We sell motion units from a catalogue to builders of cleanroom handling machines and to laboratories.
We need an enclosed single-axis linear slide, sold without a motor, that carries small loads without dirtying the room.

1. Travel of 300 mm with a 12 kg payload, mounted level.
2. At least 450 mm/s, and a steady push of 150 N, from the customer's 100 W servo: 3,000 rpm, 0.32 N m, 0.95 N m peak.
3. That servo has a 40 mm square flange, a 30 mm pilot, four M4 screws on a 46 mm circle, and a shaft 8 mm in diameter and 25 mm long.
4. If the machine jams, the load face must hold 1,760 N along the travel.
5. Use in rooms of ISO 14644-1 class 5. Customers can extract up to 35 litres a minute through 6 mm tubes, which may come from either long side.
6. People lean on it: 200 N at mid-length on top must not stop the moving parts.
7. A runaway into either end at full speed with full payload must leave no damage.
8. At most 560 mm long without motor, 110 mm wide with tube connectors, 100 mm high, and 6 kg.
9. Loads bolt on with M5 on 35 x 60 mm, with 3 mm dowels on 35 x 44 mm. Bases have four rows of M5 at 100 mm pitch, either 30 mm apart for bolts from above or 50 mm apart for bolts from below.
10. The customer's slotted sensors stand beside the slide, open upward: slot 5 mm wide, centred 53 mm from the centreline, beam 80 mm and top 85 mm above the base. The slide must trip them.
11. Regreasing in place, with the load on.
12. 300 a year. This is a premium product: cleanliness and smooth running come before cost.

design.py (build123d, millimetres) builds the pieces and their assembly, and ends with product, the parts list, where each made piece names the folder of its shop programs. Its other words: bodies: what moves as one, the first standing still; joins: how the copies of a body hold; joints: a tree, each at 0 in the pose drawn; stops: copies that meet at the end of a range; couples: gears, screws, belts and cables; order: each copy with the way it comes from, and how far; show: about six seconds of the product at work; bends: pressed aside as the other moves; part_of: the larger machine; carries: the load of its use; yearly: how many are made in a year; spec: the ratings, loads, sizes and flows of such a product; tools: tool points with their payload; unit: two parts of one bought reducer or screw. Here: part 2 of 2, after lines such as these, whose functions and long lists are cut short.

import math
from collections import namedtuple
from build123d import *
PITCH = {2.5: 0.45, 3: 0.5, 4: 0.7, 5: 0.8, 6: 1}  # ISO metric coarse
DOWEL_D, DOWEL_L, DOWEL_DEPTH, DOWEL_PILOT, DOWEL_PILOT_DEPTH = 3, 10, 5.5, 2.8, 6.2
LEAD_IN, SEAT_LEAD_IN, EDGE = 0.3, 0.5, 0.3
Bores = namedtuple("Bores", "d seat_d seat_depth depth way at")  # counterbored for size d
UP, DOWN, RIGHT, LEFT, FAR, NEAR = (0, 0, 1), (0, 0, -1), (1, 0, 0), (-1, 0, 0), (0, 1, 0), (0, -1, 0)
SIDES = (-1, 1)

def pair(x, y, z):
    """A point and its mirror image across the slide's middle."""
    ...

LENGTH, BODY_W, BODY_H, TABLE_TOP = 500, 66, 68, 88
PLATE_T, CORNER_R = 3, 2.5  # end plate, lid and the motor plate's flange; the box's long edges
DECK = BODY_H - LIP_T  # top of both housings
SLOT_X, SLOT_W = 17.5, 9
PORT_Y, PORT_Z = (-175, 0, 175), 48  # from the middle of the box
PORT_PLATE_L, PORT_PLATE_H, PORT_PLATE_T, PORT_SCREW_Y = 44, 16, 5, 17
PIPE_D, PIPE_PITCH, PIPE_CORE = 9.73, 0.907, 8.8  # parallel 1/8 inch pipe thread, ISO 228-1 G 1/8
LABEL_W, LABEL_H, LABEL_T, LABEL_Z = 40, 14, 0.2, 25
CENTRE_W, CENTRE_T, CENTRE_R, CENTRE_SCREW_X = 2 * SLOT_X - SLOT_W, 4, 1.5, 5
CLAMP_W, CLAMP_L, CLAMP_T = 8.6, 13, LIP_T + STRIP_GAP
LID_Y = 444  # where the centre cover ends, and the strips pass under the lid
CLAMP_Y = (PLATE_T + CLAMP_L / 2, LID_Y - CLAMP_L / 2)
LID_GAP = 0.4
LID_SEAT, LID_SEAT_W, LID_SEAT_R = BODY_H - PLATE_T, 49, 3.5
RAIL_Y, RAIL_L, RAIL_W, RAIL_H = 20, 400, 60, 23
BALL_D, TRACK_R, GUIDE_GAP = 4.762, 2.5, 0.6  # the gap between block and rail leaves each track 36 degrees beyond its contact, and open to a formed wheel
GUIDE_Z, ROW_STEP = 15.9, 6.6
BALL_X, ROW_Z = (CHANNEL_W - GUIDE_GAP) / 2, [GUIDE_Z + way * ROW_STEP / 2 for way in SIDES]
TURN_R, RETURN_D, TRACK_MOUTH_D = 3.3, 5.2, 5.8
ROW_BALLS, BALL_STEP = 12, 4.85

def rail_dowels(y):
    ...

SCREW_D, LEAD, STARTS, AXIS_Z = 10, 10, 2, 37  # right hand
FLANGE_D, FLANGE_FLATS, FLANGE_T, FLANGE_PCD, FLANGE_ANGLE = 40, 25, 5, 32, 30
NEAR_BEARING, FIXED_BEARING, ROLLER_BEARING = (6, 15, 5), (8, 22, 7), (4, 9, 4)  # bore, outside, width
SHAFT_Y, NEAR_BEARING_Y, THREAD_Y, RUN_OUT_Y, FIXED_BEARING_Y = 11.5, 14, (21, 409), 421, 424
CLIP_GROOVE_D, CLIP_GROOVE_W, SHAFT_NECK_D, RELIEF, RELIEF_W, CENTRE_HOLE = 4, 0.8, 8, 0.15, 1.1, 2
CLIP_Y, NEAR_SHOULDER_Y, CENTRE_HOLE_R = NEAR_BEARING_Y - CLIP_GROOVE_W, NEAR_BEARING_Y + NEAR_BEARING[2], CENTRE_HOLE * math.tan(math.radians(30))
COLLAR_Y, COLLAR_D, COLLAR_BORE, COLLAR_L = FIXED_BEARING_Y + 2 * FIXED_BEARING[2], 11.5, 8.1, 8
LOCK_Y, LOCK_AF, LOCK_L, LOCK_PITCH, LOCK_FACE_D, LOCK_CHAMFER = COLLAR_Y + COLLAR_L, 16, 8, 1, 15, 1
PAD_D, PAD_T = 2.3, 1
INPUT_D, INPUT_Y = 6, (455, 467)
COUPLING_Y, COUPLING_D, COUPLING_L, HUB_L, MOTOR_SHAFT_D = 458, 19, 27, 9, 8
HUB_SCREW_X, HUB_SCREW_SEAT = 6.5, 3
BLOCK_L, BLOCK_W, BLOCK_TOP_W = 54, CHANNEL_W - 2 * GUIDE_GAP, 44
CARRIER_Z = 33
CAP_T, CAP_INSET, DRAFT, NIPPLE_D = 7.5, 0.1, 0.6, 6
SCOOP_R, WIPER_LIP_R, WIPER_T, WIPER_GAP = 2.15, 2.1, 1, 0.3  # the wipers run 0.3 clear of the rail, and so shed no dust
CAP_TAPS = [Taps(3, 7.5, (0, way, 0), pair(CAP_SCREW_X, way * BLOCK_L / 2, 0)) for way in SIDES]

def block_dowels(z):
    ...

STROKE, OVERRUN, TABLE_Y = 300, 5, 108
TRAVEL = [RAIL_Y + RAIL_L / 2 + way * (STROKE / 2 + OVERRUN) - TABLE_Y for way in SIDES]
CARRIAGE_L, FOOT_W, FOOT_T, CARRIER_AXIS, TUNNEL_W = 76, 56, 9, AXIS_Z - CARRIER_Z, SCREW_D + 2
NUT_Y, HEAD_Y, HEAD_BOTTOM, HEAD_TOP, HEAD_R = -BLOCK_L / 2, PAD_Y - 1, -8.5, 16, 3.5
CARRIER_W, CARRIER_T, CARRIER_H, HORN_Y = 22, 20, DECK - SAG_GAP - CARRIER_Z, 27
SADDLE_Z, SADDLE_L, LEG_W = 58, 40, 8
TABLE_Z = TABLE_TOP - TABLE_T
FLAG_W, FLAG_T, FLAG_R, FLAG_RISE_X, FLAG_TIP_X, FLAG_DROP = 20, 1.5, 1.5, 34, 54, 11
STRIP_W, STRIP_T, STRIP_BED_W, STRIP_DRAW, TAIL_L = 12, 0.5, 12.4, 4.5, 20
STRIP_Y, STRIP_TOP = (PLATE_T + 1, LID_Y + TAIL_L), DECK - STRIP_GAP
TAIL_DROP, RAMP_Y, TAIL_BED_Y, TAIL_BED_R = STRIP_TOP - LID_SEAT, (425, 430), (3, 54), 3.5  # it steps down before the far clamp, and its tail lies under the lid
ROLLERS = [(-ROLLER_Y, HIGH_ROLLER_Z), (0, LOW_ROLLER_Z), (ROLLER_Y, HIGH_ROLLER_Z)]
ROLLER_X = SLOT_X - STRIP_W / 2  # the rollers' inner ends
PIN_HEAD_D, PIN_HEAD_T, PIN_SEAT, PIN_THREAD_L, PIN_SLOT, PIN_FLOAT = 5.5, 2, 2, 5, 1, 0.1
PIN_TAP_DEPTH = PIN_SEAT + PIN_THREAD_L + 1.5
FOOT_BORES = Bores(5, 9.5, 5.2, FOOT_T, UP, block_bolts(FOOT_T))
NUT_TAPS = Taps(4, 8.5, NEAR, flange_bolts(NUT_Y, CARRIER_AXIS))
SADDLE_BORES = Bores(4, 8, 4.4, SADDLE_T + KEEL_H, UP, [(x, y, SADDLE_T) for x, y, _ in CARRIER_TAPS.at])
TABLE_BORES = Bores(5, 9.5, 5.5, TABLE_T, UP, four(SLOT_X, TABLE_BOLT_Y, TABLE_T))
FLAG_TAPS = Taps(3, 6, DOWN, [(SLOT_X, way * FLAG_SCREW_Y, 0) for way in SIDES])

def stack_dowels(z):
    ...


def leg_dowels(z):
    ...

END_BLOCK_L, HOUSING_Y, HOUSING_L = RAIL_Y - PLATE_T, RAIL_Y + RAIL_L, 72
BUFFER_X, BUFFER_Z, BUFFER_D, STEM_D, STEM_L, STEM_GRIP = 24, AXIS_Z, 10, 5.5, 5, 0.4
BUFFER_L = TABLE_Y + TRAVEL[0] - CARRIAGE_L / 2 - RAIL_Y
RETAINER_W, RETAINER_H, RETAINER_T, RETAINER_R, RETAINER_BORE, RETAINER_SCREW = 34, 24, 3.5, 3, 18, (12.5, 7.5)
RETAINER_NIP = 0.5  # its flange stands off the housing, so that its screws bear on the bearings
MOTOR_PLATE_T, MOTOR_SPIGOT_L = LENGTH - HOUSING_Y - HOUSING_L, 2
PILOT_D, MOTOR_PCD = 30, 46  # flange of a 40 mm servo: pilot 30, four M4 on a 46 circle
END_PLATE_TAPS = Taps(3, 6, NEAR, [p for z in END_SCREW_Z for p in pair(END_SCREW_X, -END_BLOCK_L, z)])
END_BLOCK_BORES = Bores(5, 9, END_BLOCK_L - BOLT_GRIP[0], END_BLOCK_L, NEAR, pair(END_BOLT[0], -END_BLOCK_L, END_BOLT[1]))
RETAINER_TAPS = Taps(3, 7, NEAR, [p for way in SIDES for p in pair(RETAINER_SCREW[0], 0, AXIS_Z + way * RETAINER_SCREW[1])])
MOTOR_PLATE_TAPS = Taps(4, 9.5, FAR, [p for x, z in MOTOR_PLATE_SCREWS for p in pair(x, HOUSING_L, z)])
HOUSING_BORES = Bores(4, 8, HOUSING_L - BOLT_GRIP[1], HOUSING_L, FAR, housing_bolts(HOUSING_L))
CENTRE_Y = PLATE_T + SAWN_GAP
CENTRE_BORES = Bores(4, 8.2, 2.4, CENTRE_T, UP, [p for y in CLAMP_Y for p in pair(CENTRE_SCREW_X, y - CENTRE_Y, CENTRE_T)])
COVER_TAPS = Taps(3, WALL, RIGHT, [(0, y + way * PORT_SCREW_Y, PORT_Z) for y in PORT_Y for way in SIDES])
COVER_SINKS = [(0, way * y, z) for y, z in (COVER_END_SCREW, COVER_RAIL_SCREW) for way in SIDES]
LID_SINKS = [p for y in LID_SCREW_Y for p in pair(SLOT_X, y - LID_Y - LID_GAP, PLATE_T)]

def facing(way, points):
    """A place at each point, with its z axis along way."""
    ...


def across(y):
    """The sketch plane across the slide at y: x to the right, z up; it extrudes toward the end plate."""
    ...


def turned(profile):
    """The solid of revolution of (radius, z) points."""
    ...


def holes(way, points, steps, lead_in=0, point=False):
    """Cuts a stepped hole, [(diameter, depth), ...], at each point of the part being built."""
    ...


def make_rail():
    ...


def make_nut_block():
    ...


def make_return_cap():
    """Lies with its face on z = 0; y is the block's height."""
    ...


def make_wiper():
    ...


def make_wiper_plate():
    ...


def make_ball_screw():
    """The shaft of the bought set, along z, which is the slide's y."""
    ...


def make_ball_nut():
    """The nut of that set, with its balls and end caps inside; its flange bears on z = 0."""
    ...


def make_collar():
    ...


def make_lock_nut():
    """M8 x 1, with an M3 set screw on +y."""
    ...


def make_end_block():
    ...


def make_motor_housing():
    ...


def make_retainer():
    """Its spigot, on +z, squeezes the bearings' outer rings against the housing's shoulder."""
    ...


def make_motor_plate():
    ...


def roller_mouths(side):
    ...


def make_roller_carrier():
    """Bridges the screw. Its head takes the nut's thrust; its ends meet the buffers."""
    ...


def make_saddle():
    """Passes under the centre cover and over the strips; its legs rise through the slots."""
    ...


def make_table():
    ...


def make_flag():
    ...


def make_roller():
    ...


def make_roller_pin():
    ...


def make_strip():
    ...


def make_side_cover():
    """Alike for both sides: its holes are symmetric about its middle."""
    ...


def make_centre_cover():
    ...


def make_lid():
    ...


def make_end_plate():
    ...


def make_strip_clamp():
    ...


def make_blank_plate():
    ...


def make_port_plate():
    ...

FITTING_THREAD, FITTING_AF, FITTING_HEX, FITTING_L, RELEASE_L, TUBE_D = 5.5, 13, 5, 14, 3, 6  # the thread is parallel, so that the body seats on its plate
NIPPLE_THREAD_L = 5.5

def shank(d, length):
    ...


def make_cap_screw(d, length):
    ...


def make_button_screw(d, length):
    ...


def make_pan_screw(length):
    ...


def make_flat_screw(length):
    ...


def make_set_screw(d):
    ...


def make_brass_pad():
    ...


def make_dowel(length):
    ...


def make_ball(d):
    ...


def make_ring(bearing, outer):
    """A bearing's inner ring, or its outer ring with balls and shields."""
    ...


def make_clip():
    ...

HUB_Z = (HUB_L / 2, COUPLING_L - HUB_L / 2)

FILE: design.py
def make_coupling():
    """Two slit clamp hubs, two disc packs and a spacer between them."""
    r, disc = COUPLING_D / 2, 2.5
    with BuildPart() as coupling:
        add(turned([(INPUT_D / 2, 0), (r, 0), (r, HUB_L), (r - 1.5, HUB_L), (r - 1.5, HUB_L + disc), (r, HUB_L + disc), (r, COUPLING_L - HUB_L - disc),
                    (r - 1.5, COUPLING_L - HUB_L - disc), (r - 1.5, COUPLING_L - HUB_L), (r, COUPLING_L - HUB_L), (r, COUPLING_L),
                    (MOTOR_SHAFT_D / 2, COUPLING_L), (MOTOR_SHAFT_D / 2, HUB_L), (INPUT_D / 2, HUB_L)]))
        for z in HUB_Z:
            with Locations((0, 0, z)):
                Box(1, r, HUB_L, align=(Align.CENTER, Align.MIN, Align.CENTER), mode=Mode.SUBTRACT)
            holes(RIGHT, [(r, HUB_SCREW_X, z)], [(4.8, r - HUB_SCREW_SEAT), (2.8, r), (2.5, 2 * r)])
    return coupling.part


def make_buffer():
    with BuildPart() as buffer:
        add(turned([(0, -STEM_L), (STEM_D / 2 - LEAD_IN, -STEM_L), ((STEM_D + STEM_GRIP) / 2, 1 - STEM_L), ((STEM_D + STEM_GRIP) / 2, 0), (BUFFER_D / 2, 0), (BUFFER_D / 2, BUFFER_L), (0, BUFFER_L)]))
        fillet(buffer.edges().group_by(Axis.Z)[-1], 1)
    return buffer.part


def make_nipple():
    """DIN 71412 A: hexagon 7, head 6.5."""
    with BuildPart() as nipple:
        with BuildSketch():
            RegularPolygon(3.5, 6, major_radius=False)
        extrude(amount=3)
        add(turned([*shank(NIPPLE_D, NIPPLE_THREAD_L), (NIPPLE_D / 2, 3), (2.4, 4), (2.4, 5.5), (3.25, 6.5), (3.25, 7.8), (2, 9.5), (0, 9.5)]))
        holes(UP, [(0, 0, 9.5)], [(2, 9.5 + NIPPLE_THREAD_L)])
    return nipple.part


def make_fitting():
    """The body of a push-in fitting; its thread ends at z = 0."""
    with BuildPart() as fitting:
        with BuildSketch():
            RegularPolygon(FITTING_AF / 2, 6, major_radius=False)
        extrude(amount=FITTING_HEX)
        add(turned([(0, -FITTING_THREAD), (PIPE_D / 2 - 0.5, -FITTING_THREAD), (PIPE_D / 2, 0.5 - FITTING_THREAD), (PIPE_D / 2, 0), (FITTING_AF / 2 - 0.2, 0),
                    (FITTING_AF / 2 - 0.2, FITTING_L - 0.5), (FITTING_AF / 2 - 0.7, FITTING_L), (0, FITTING_L)]))
        holes(UP, [(0, 0, FITTING_L)], [(TUBE_D + 1.4, RELEASE_L - 1), (TUBE_D + 2.2, RELEASE_L), (TUBE_D + 0.1, FITTING_L), (TUBE_D - 1.5, FITTING_L + FITTING_THREAD)])
    return fitting.part


def make_release_ring():
    r = TUBE_D / 2
    with BuildPart() as ring:
        add(turned([(r + 0.05, -RELEASE_L), (r + 0.7, -RELEASE_L), (r + 1.1, 1 - RELEASE_L), (r + 0.7, 1 - RELEASE_L), (r + 0.7, RELEASE_L / 2),
                    (r + 1.7, RELEASE_L / 2), (r + 1.7, RELEASE_L), (r + 0.05, RELEASE_L)]))
    return ring.part


def make_nameplate():
    with BuildPart() as label:
        with BuildSketch():
            RectangleRounded(LABEL_W, LABEL_H, 1)
        extrude(amount=LABEL_T)
    return label.part


# ---------------------------------------------------------------- places
def moved(points, by):
    return [tuple(Vector(point) + Vector(by)) for point in points]


def screws(holes_, origin, above=0):
    """Where the heads bear: on the seats of counterbores, or above the mouths of tapped holes."""
    above = -holes_.seat_depth if isinstance(holes_, Bores) else above
    return facing(holes_.way, moved(holes_.at, Vector(origin) + Vector(holes_.way) * above))


def on_axis(y):
    """On the screw's axis: z along it, x up."""
    return Plane((0, y, AXIS_Z), x_dir=UP, z_dir=FAR).location


def on_block_end(way, out):
    return Plane((0, TABLE_Y + way * (BLOCK_L / 2 + out), GUIDE_Z), x_dir=(-way, 0, 0), z_dir=(0, way, 0)).location


def on_side(side, y, out=0):
    return Plane((side * (BODY_W / 2 + out), LENGTH / 2 + y, PORT_Z), x_dir=FAR, z_dir=(side, 0, 0)).location


def on_roller(side, y, z, out=0):
    return Plane((side * (ROLLER_X + out), TABLE_Y + y, z), x_dir=FAR, z_dir=(side, 0, 0)).location


def dowels(way, points, origin):
    """Each stands half in the piece whose holes are given."""
    return facing(way, moved(points, Vector(origin) - Vector(way) * DOWEL_L / 2))


ROLLER_PLACES = [(side, y, z) for side in SIDES for y, z in ROLLERS]
# the guide's balls: loaded and returning rows, then one in each turn of the far cap and of the near cap
GUIDE_ROWS = [(side * x, TABLE_Y + (k - (ROW_BALLS - 1) / 2) * BALL_STEP, z) for side in SIDES for z in ROW_Z for x in (BALL_X, BALL_X - 2 * TURN_R) for k in range(ROW_BALLS)]
GUIDE_TURNS = [(side * (BALL_X - TURN_R), TABLE_Y + way * (BLOCK_L / 2 + TURN_R), z) for way in (1, -1) for side in SIDES for z in ROW_Z]

if __name__ == "__main__":
    rail_at, housing_at, lid_at = (0, RAIL_Y, 0), (0, HOUSING_Y, 0), (0, LID_Y + LID_GAP, LID_SEAT)
    block_at, carrier_at, saddle_at, table_at = [(0, TABLE_Y, z) for z in (GUIDE_Z, CARRIER_Z, SADDLE_Z, TABLE_Z)]
    covers = [Location((side * BODY_W / 2, LENGTH / 2, 0), (0, 0, 90 - 90 * side)) for side in SIDES]
    retainer_at = Plane((0, HOUSING_Y - RETAINER_NIP - RETAINER_T, AXIS_Z), x_dir=LEFT, z_dir=FAR).location
    set_screw_z = AXIS_Z + FIXED_BEARING[0] / 2 + PAD_T
    cap, wiper, wiper_plate, side_cover = make_return_cap(), make_wiper(), make_wiper_plate(), make_side_cover()
    roller, pin, strip, clamp = make_roller(), make_roller_pin(), make_strip(), make_strip_clamp()
    port_plate, blank_plate, fitting, release_ring = make_port_plate(), make_blank_plate(), make_fitting(), make_release_ring()
    guide_ball, buffer, dowel = make_ball(BALL_D), make_buffer(), make_dowel(DOWEL_L)
    clamps = pair(SLOT_X, CLAMP_Y[0], STRIP_TOP) + pair(SLOT_X, CLAMP_Y[1], STRIP_TOP - TAIL_DROP)
    fixed_inner, fixed_outer, roller_inner, roller_outer = [make_ring(size, outer) for size in (FIXED_BEARING, ROLLER_BEARING) for outer in (False, True)]
    m5x10, m5x16, m5x20, m4x12, m4x14, m4x16, m4x20, m2x8 = [make_cap_screw(*size) for size in ((5, 10), (5, 16), (5, 20), (4, 12), (4, 14), (4, 16), (4, 20), (2.5, 8))]
    button3x6, button3x8, button3x16, button4x10 = [make_button_screw(*size) for size in ((3, 6), (3, 8), (3, 16), (4, 10))]
    pan8, flat8, flat10 = make_pan_screw(8), make_flat_screw(8), make_flat_screw(10)
    roller_bearings = [on_roller(*place, out) for place in ROLLER_PLACES for out in (0, STRIP_W - ROLLER_BEARING[2])]
    fixed_bearings = [on_axis(FIXED_BEARING_Y + k * FIXED_BEARING[2]) for k in range(2)]

    assembly = Compound(children=[
        Location(rail_at) * make_rail(),  # Rail-1
        Location(rail_at) * make_end_block(),  # End block-1
        Location(housing_at) * make_motor_housing(),  # Motor housing-1
        *[place * dowel for place in dowels(NEAR, rail_dowels(0), rail_at) + dowels(FAR, rail_dowels(RAIL_L), rail_at)],  # Rail dowel
        *[place * m5x16 for place in screws(END_BLOCK_BORES, rail_at)],  # End block screw
        *[place * m4x20 for place in screws(HOUSING_BORES, housing_at)],  # Housing screw
        *[place * buffer for place in facing(FAR, pair(BUFFER_X, RAIL_Y, BUFFER_Z)) + facing(NEAR, pair(BUFFER_X, HOUSING_Y, BUFFER_Z))],  # Buffer
        retainer_at * make_retainer(),  # Bearing retainer-1
        *[place * flat10 for place in screws(RETAINER_TAPS, housing_at, RETAINER_NIP + RETAINER_T)],  # Retainer screw
        *[place * fixed_outer for place in fixed_bearings],  # Fixed bearing outer ring
        *[place * fixed_inner for place in fixed_bearings],  # Fixed bearing inner ring
        on_axis(NEAR_BEARING_Y) * make_ring(NEAR_BEARING, True),  # Floating bearing outer ring-1
        on_axis(NEAR_BEARING_Y) * make_ring(NEAR_BEARING, False),  # Floating bearing inner ring-1
        on_axis(CLIP_Y + 0.05) * make_clip(),  # Clip-1
        on_axis(0) * make_ball_screw(),  # Ball screw-1
        on_axis(COLLAR_Y) * make_collar(),  # Collar-1
        on_axis(LOCK_Y) * Rot(0, 0, -90) * make_lock_nut(),  # Lock nut-1
        Location((0, LOCK_Y + LOCK_L / 2, set_screw_z - PAD_T)) * make_brass_pad(),  # Brass pad-1
        Location((0, LOCK_Y + LOCK_L / 2, set_screw_z + 3)) * make_set_screw(3),  # Set screw-1
        on_axis(COUPLING_Y) * make_coupling(),  # Coupling-1
        *[Location((HUB_SCREW_X, COUPLING_Y + z, AXIS_Z + HUB_SCREW_SEAT)) * m2x8 for z in HUB_Z],  # Hub screw
        Location((0, HOUSING_Y + HOUSING_L, 0)) * make_motor_plate(),  # Motor plate-1
        *[place * m4x16 for place in screws(MOTOR_PLATE_TAPS, housing_at, MOTOR_PLATE_T)],  # Motor plate screw
        Location(block_at) * make_nut_block(),  # Nut block-1
        *[on_block_end(way, 0) * cap for way in SIDES],  # Return cap
        *[on_block_end(way, CAP_T) * wiper for way in SIDES],  # Wiper
        *[on_block_end(way, CAP_T + WIPER_T) * wiper_plate for way in SIDES],  # Wiper plate
        *[place * button3x16 for taps in CAP_TAPS for place in screws(taps, block_at, CAP_T + 2 * WIPER_T)],  # Cap screw
        *[Location(point) * guide_ball for point in GUIDE_ROWS + GUIDE_TURNS],  # Guide ball
        on_block_end(-1, CAP_T + 2 * WIPER_T) * make_nipple(),  # Grease nipple-1
        on_block_end(1, CAP_T + 2 * WIPER_T) * make_set_screw(NIPPLE_D),  # Grease plug-1
        Location(carrier_at) * make_roller_carrier(),  # Roller carrier-1
        *[place * m5x10 for place in screws(FOOT_BORES, carrier_at)],  # Carrier screw
        Plane((0, TABLE_Y + NUT_Y, AXIS_Z), x_dir=RIGHT, z_dir=NEAR).location * make_ball_nut(),  # Ball nut-1
        *[place * m4x12 for place in screws(NUT_TAPS, carrier_at, FLANGE_T)],  # Nut screw
        Location(saddle_at) * make_saddle(),  # Saddle-1
        *[place * m4x14 for place in screws(SADDLE_BORES, saddle_at)],  # Saddle screw
        *[place * dowel for place in dowels(UP, block_dowels(0), carrier_at) + dowels(UP, leg_dowels(0), table_at)],  # Carriage dowel
        *[place * dowel for place in dowels(UP, stack_dowels(CARRIER_T), carrier_at)],  # Carrier dowel
        *[on_roller(*place) * roller for place in ROLLER_PLACES],  # Roller
        *[place * roller_outer for place in roller_bearings],  # Roller bearing outer ring
        *[place * roller_inner for place in roller_bearings],  # Roller bearing inner ring
        *[on_roller(*place, -PIN_SEAT) * pin for place in ROLLER_PLACES],  # Roller pin
        Location(table_at) * make_table(),  # Table-1
        *[place * m5x20 for place in screws(TABLE_BORES, table_at)],  # Table screw
        Location(table_at) * make_flag(),  # Sensor flag-1
        *[place * button3x6 for place in screws(FLAG_TAPS, table_at, FLAG_T)],  # Flag screw
        *[Location((side * SLOT_X, 0, STRIP_TOP)) * strip for side in SIDES],  # Sealing strip
        *[Location(point) * clamp for point in clamps],  # Strip clamp
        *[Location(point) * pan8 for point in moved(clamps, (0, 0, CLAMP_T))],  # Clamp screw
        Location((0, CENTRE_Y, DECK)) * make_centre_cover(),  # Centre cover-1
        *[place * button4x10 for place in screws(CENTRE_BORES, (0, CENTRE_Y, DECK))],  # Centre cover screw
        *[place * side_cover for place in covers],  # Side cover
        *[cover * place * flat8 for cover in covers for place in facing(RIGHT, COVER_SINKS)],  # Side cover screw
        Location(lid_at) * make_lid(),  # Lid-1
        *[place * flat8 for place in facing(UP, moved(LID_SINKS, lid_at))],  # Lid screw
        across(PLATE_T).location * make_end_plate(),  # End plate-1
        *[place * button3x8 for place in screws(END_PLATE_TAPS, rail_at, PLATE_T)],  # End plate screw
        Location((0, 0, LABEL_Z)) * across(0).location * make_nameplate(),  # Nameplate-1
        *[on_side(-1, y) * blank_plate for y in PORT_Y],  # Blank plate
        *[on_side(1, y) * port_plate for y in PORT_Y],  # Port plate
        *[cover * place * pan8 for cover in covers for place in screws(COVER_TAPS, (0, 0, 0), PORT_PLATE_T)],  # Side plate screw
        *[on_side(1, y, PORT_PLATE_T) * fitting for y in PORT_Y],  # Suction fitting
        *[on_side(1, y, PORT_PLATE_T + FITTING_L) * release_ring for y in PORT_Y],  # Release ring
    ])


# ---------------------------------------------------------------- the product
def copies(name, *numbers):
    """copies("Pin", 3) is Pin-1 to Pin-3; copies("Pin", 2, 3) is Pin-2 and Pin-3."""
    first, last = numbers if len(numbers) > 1 else (1, *numbers)
    return [f"{name}-{n}" for n in range(first, last + 1)]


def put(names, way=None, travel=None):
    return {"put": [names] if isinstance(names, str) else names, **({"from": way, "travel": travel} if way else {})}


def made(folder, material, finish, **more):
    return {"folder": folder, "material": material, "finish": finish, **more}


def bought(name, finish="stainless steel", **more):
    return {"bought": name, "finish": finish, **more}


def thread(male, d, pitch, start, end):
    return {"male": male, "d": d, "pitch": pitch, "from": start, "to": end}


def roller_steps(n):
    """Roller n gets its two bearings on the bench, and is then pinned to the carrier."""
    out, back = (ROLLER_PLACES[n - 1][0], 0, 0), (-ROLLER_PLACES[n - 1][0], 0, 0)
    rings = [[f"Roller bearing {ring} ring-{k}" for ring in ("outer", "inner")] for k in (2 * n - 1, 2 * n)]
    return [{"group": f"roller {n}", "steps": [put(f"Roller-{n}"), put(rings[0], back, 10), put(rings[1], out, 10)]},
            put(f"@roller {n}", out, 25), put(f"Roller pin-{n}", out, 30)]


MACHINED, EXTRUDED, RACE = "aluminium 6061-T6", "aluminium 6063-T6", "bearing steel 100Cr6"
SILVER, BLACK = "anodised aluminium", "blackened steel"
GUIDE_BALLS = copies("Guide ball", len(GUIDE_ROWS + GUIDE_TURNS))
BALL_SCREW = "ground ball screw 10 x 10, class C5, two starts, ends finished, with flanged end-cap nut 23 x 24 of two circuits of 1.6 turns, 3.3 kN dynamic, 5.9 kN static"
ANGULAR = "angular contact ball bearing 708A, 8 x 22 x 7, 30 degrees, matched pair"
FITTING = "push-in fitting G1/8 with captive O-ring, for 6 mm tube"
TURNS = [travel * 360 / LEAD for travel in TRAVEL]

product = {
    "name": "Cleanroom ball screw slide, stroke 300",
    "yearly": 300,
    "pieces": {
        "Rail": made("rail", "steel C45", "steel"),
        "Nut block": made("nut_block", "case-hardening steel 16MnCr5", "steel"),
        "Return cap": made("return_cap", "acetal (POM)", "black plastic"),
        "Wiper": made("wiper", "rubber NBR", "black rubber"),
        "Wiper plate": made("wiper_plate", "stainless steel 304", "stainless steel"),
        "Collar": made("collar", "free-cutting steel 11SMnPb30", BLACK),
        "Lock nut": made("lock_nut", "free-cutting steel 11SMnPb30", BLACK, threads=[thread(False, FIXED_BEARING[0], LOCK_PITCH, [0, 0, 0], [0, 0, LOCK_L])]),
        "End block": made("end_block", MACHINED, SILVER),
        "Motor housing": made("motor_housing", MACHINED, SILVER),
        "Bearing retainer": made("retainer", "steel C45", BLACK),  # its screws are tightened crosswise to 1 N m
        "Motor plate": made("motor_plate", MACHINED, SILVER),
        "Roller carrier": made("roller_carrier", MACHINED, SILVER, threads=[thread(False, 3, PITCH[3], [x - side * PIN_SEAT, y, z], [x - side * PIN_TAP_DEPTH, y, z])
                                                                            for side in SIDES for x, y, z in roller_mouths(side)]),
        "Saddle": made("saddle", MACHINED, SILVER),
        "Roller": made("roller", "acetal (POM)", "white plastic"),
        "Roller pin": made("roller_pin", "stainless steel 303", "stainless steel", threads=[thread(True, 3, PITCH[3], [0, 0, -RELIEF_W], [0, 0, -PIN_THREAD_L])]),
        "Table": made("table", MACHINED, "#2e3240 anodised"),
        "Sensor flag": made("flag", "stainless steel 304", "stainless steel"),
        "Sealing strip": made("strip", "rubber", "#c8914f plastic", flexible=True),  # polyurethane rubber belting of 55 Shore D, with no fabric in it; flat until its rollers bend it
        "Strip clamp": made("strip_clamp", "stainless steel 304", "stainless steel"),
        "Side cover": made("side_cover", EXTRUDED, SILVER),
        "Centre cover": made("centre_cover", MACHINED, SILVER),
        "Lid": made("lid", "aluminium 5052-H32", SILVER),
        "End plate": made("end_plate", "aluminium 5052-H32", SILVER),
        "Blank plate": made("blank_plate", MACHINED, SILVER),
        "Port plate": made("port_plate", MACHINED, SILVER),
        "Guide ball": bought(f"BALL {BALL_D}", "steel", material=RACE),
        "Ball screw": bought(BALL_SCREW, "steel", material="hardened shaft steel", grams=235, threads=[thread(True, FIXED_BEARING[0], LOCK_PITCH, [0, 0, LOCK_Y - 1], [0, 0, INPUT_Y[0]])]),
        "Ball nut": bought(BALL_SCREW, "steel", material="case-hardening steel 16MnCr5", grams=65),
        "Fixed bearing outer ring": bought(ANGULAR, "steel", material=RACE, grams=9),
        "Fixed bearing inner ring": bought(ANGULAR, "steel", material=RACE, grams=3),
        "Floating bearing outer ring": bought("BEARING 696", "steel"),
        "Floating bearing inner ring": bought("BEARING 696", "steel"),
        "Roller bearing outer ring": bought("BEARING 684"),
        "Roller bearing inner ring": bought("BEARING 684"),
        "Clip": bought(f"DIN6799 {CLIP_GROOVE_D}", BLACK),
        "Brass pad": bought("brass set piece 2.3 x 1", "brass", material="brass C360", grams=0.04),
        "Set screw": bought("ISO4026 M3x3", BLACK),
        "Coupling": bought("disc coupling 19 x 27 with clamp hubs, bores 6 and 8, 1 N m", "aluminium", material=MACHINED, grams=15,
                           threads=[thread(False, 2.5, PITCH[2.5], [-0.5, HUB_SCREW_X, z], [-6.5, HUB_SCREW_X, z]) for z in HUB_Z]),
        "Hub screw": bought("ISO4762 M2.5x8", BLACK),
        "Buffer": bought("push-in urethane buffer 10 x 7, 90 Shore A", "#b8601c rubber", material="TPU", grams=0.8),
        "Grease nipple": bought("grease nipple DIN 71412 A M6", "brass", material="brass C360", grams=3, threads=[thread(True, NIPPLE_D, PITCH[NIPPLE_D], [0, 0, 0], [0, 0, -NIPPLE_THREAD_L])]),
        "Grease plug": bought("ISO4026 M6x6"),
        "Suction fitting": bought(FITTING, "brass", material="brass C360", grams=14, threads=[thread(True, PIPE_D, PIPE_PITCH, [0, 0, 0], [0, 0, -FITTING_THREAD])]),
        "Release ring": bought(FITTING, "black plastic", material="acetal (POM)", grams=0.3),
        "Nameplate": bought("self-adhesive nameplate 40 x 14", "#c07a28 plastic", material="PET", grams=0.2),
        "Rail dowel": bought("ISO2338 3x10", "steel"),
        "Carriage dowel": bought("ISO2338 3x10", "steel"),
        "Carrier dowel": bought("ISO2338 3x10", "steel"),
        "End block screw": bought("ISO4762 M5x16", BLACK),
        "Housing screw": bought("ISO4762 M4x20", BLACK),
        "Retainer screw": bought("ISO10642 M3x10", BLACK),
        "Motor plate screw": bought("ISO4762 M4x16", BLACK),
        "Cap screw": bought("ISO7380 M3x16"),
        "Carrier screw": bought("ISO4762 M5x10", BLACK),
        "Nut screw": bought("ISO4762 M4x12", BLACK),
        "Saddle screw": bought("ISO4762 M4x14", BLACK),
        "Table screw": bought("ISO4762 M5x20", BLACK),
        "Flag screw": bought("ISO7380 M3x6"),
        "Clamp screw": bought("ISO7045 M3x8"),
        "Centre cover screw": bought("ISO7380 M4x10"),
        "Side cover screw": bought("ISO10642 M3x8"),
        "Lid screw": bought("ISO10642 M3x8"),
        "End plate screw": bought("ISO7380 M3x8"),
        "Side plate screw": bought("ISO7045 M3x8"),
    },
    "bodies": {
        "frame": ["Rail-1"],
        "screw": ["Ball screw-1", *copies("Fixed bearing inner ring", 2), "Floating bearing inner ring-1", "Clip-1", "Collar-1", "Lock nut-1", "Brass pad-1",
                  "Set screw-1", "Coupling-1", *copies("Hub screw", 2)],
        "carriage": ["Nut block-1", *copies("Return cap", 2), *copies("Wiper", 2), *copies("Wiper plate", 2), *copies("Cap screw", 4), *GUIDE_BALLS, "Grease nipple-1", "Grease plug-1",
                     "Roller carrier-1", *copies("Carrier screw", 4), "Ball nut-1", *copies("Nut screw", 4), "Saddle-1", *copies("Saddle screw", 4),
                     *copies("Carriage dowel", 4), *copies("Carrier dowel", 2), *copies("Roller pin", 6), *copies("Roller bearing inner ring", 12),
                     "Table-1", *copies("Table screw", 4), "Sensor flag-1", *copies("Flag screw", 2)],
        **{f"roller {n}": [f"Roller-{n}", *copies("Roller bearing outer ring", 2 * n - 1, 2 * n)] for n in range(1, 7)},
    },
    # the carriage's screws and the roller pins go in with threadlocker, which is not listed
    "joins": [
        *[[name, "Rail-1", "press"] for name in copies("Rail dowel", 4)],
        *[[name, holder, "press"] for k, holder in enumerate(("Nut block-1", "Saddle-1")) for name in copies("Carriage dowel", 2 * k + 1, 2 * k + 2)],
        *[[name, "Roller carrier-1", "press"] for name in copies("Carrier dowel", 2)],
        *[[name, holder, "press"] for k, holder in enumerate(("End block-1", "Motor housing-1")) for name in copies("Buffer", 2 * k + 1, 2 * k + 2)],
        *[[name, f"Roller-{n}", "press"] for n in range(1, 7) for name in copies("Roller bearing outer ring", 2 * n - 1, 2 * n)],
        ["Clip-1", "Ball screw-1", "snap"],
        ["Coupling-1", "Ball screw-1", "clamp"],
        ["Nameplate-1", "End plate-1", "glue"],
    ],
    "joints": [
        {"name": "input", "type": "hinge", "on": "frame", "moves": "screw", "at": [0, FIXED_BEARING_Y, AXIS_Z], "axis": NEAR, "range": TURNS},
        {"name": "table", "type": "slide", "on": "frame", "moves": "carriage", "at": [0, TABLE_Y, AXIS_Z], "axis": FAR, "range": TRAVEL},
        *[{"name": f"roller {n}", "type": "hinge", "on": "carriage", "moves": f"roller {n}", "at": [side * SLOT_X, TABLE_Y + y, z], "axis": RIGHT} for n, (side, y, z) in enumerate(ROLLER_PLACES, 1)],
    ],
    "couples": [
        {"follows": "table", "drive": "input", "ratio": LEAD / 360, "starts": STARTS, "between": ["Ball nut-1", "Ball screw-1"], "unit": True},
        *[{"follows": f"roller {n}", "drive": "table", "friction": True, "between": [f"Roller-{n}", f"Sealing strip-{(n + 2) // 3}"]} for n in range(1, 7)],
    ],
    "stops": [
        {"joint": "table", "at": TRAVEL[0], "between": ["Roller carrier-1", "Buffer-1"]},
        {"joint": "table", "at": TRAVEL[1], "between": ["Roller carrier-1", "Buffer-3"]},
    ],
    "bends": [[f"Sealing strip-{k + 1}", name] for k in range(2) for name in (
        *copies("Roller", 3 * k + 1, 3 * k + 3), *copies("Roller pin", 3 * k + 1, 3 * k + 3), *copies("Roller bearing outer ring", 6 * k + 1, 6 * k + 6),
        *copies("Roller bearing inner ring", 6 * k + 1, 6 * k + 6), "Saddle-1", *copies("Table screw", 4)[k::2])],
    "order": [
        put("Rail-1"),
        put(copies("Rail dowel", 2), NEAR, 15), put(copies("Rail dowel", 3, 4), FAR, 15),
        {"group": "block", "steps": [
            put("Nut block-1"), put(copies("Carriage dowel", 2), UP, 15),
            {"group": "far cap", "steps": [put("Return cap-2"), put(GUIDE_BALLS[-8:-4], NEAR, 10)]},
            put("@far cap", FAR, 15), put("Wiper-2", FAR, 10), put("Wiper plate-2", FAR, 10), put(copies("Cap screw", 3, 4), FAR, 25), put("Grease plug-1", FAR, 15),
        ]},
        # the block gets its balls in the rail, where each row is a closed channel, and never leaves the rail again
        put("@block", NEAR, TABLE_Y + CARRIAGE_L),
        *[put(GUIDE_BALLS[k:len(GUIDE_ROWS):ROW_BALLS], NEAR, TABLE_Y + CARRIAGE_L) for k in reversed(range(ROW_BALLS))],
        {"group": "near cap", "steps": [put("Return cap-1"), put(GUIDE_BALLS[-4:], FAR, 10)]},
        *[put(names, NEAR, TABLE_Y) for names in ("@near cap", "Wiper-1", "Wiper plate-1", "Grease nipple-1", copies("Cap screw", 2))],
        {"group": "carrier", "steps": [put("Roller carrier-1"), put(copies("Carrier dowel", 2), UP, 25)]},
        put("@carrier", UP, 35), put(copies("Carrier screw", 4), UP, 45),
        put(["Ball screw-1", "Ball nut-1"], NEAR, LENGTH),
        {"group": "motor end", "steps": [
            put("Motor housing-1"),
            *[put([f"Fixed bearing outer ring-{n}", f"Fixed bearing inner ring-{n}"], NEAR, 25) for n in (2, 1)],
            put("Bearing retainer-1", NEAR, 15), put(copies("Retainer screw", 4), NEAR, 20), put(copies("Buffer", 3, 4), NEAR, 15),
        ]},
        put("@motor end", FAR, 70), put(copies("Housing screw", 4), FAR, 90),
        put("Collar-1", FAR, 70), put("Lock nut-1", FAR, 60), put("Brass pad-1", UP, 50), put("Set screw-1", UP, 50),
        put(["Floating bearing outer ring-1", "Floating bearing inner ring-1"], NEAR, 20), put("Clip-1", DOWN, 12),
        {"group": "near end", "steps": [put("End block-1"), put(copies("Buffer", 2), FAR, 15)]},
        put("@near end", NEAR, 30), put(copies("End block screw", 2), NEAR, 35),
        put(copies("Nut screw", 4), NEAR, TABLE_Y),
        *[step for n in (1, 3, 4, 6) for step in roller_steps(n)],
        put(copies("Sealing strip", 2), UP, 35),
        *[step for n in (2, 5) for step in roller_steps(n)],
        put("Saddle-1", UP, 25), put(copies("Saddle screw", 4), UP, 40), put(copies("Carriage dowel", 3, 4), UP, 15),
        put(copies("Strip clamp", 4), UP, 15), put(copies("Clamp screw", 4), UP, 20),
        {"group": "coupling", "steps": [put("Coupling-1"), put(copies("Hub screw", 2), UP, 15)]},
        put("@coupling", FAR, 50),
        put("Motor plate-1", FAR, 15), put(copies("Motor plate screw", 4), FAR, 25),
        put("Centre cover-1", UP, 20), put(copies("Centre cover screw", 4), UP, 20),
        put("Side cover-1", LEFT, 25), put(copies("Side cover screw", 4), LEFT, 15),
        put("Side cover-2", RIGHT, 25), put(copies("Side cover screw", 5, 8), RIGHT, 15),
        put("Lid-1", UP, 15), put(copies("Lid screw", 4), UP, 15),
        put("End plate-1", NEAR, 15), put(copies("End plate screw", 4), NEAR, 15), put("Nameplate-1", NEAR, 10),
        put(copies("Blank plate", 3), LEFT, 15), put(copies("Side plate screw", 6), LEFT, 15),
        put(copies("Port plate", 3), RIGHT, 15), put(copies("Side plate screw", 7, 12), RIGHT, 15),
        *[put([f"Suction fitting-{n}", f"Release ring-{n}"], RIGHT, 20) for n in (1, 2, 3)],
        {"group": "table", "steps": [put("Table-1"), put("Sensor flag-1", DOWN, 20), put(copies("Flag screw", 2), DOWN, 15)]},
        put("@table", UP, 20), put(copies("Table screw", 4), UP, 30),
    ],
    "show": [
        {"move": {"input": TURNS[1] - OVERRUN * 360 / LEAD}, "seconds": 2.2},
        {"move": {"input": TURNS[0] + OVERRUN * 360 / LEAD}, "seconds": 2.6},
        {"move": {"input": 0}, "seconds": 1.2},
    ],
    # The slide has no cable, board or supply of its own. The machine brings the 40 mm servo with its encoder and driver,
    # the 24 V slotted sensors that the flag passes, and the suction tubes.
    "part_of": "cleanroom transfer machine",
    "tools": [{"on": "Table-1", "at": [0, TABLE_Y, TABLE_TOP], "payload_kg": 12}],
    "carries": [{"on": ["Table-1"], "newtons": 120}],
    "spec": {
        "size": [LENGTH, None, TABLE_TOP],
        "grams": 5400,
        "mates": [["Motor plate-1", f"PCD {MOTOR_PCD}"]],
        "work": [{"drive": "input", "by": "motor", "out": "table", "travel": STROKE, "newtons": 150, "rated": 320}],  # the user's 100 W servo
        "loads": [
            {"joint": "input", "newton_metres": 0.95},  # that servo's peak
            {"on": "Table-1", "newtons": 1760, "way": FAR},
            {"on": "Centre cover-1", "newtons": 200, "way": DOWN, "at": [0, LENGTH / 2, DECK + CENTRE_T]},  # a hand
        ],
    },
}
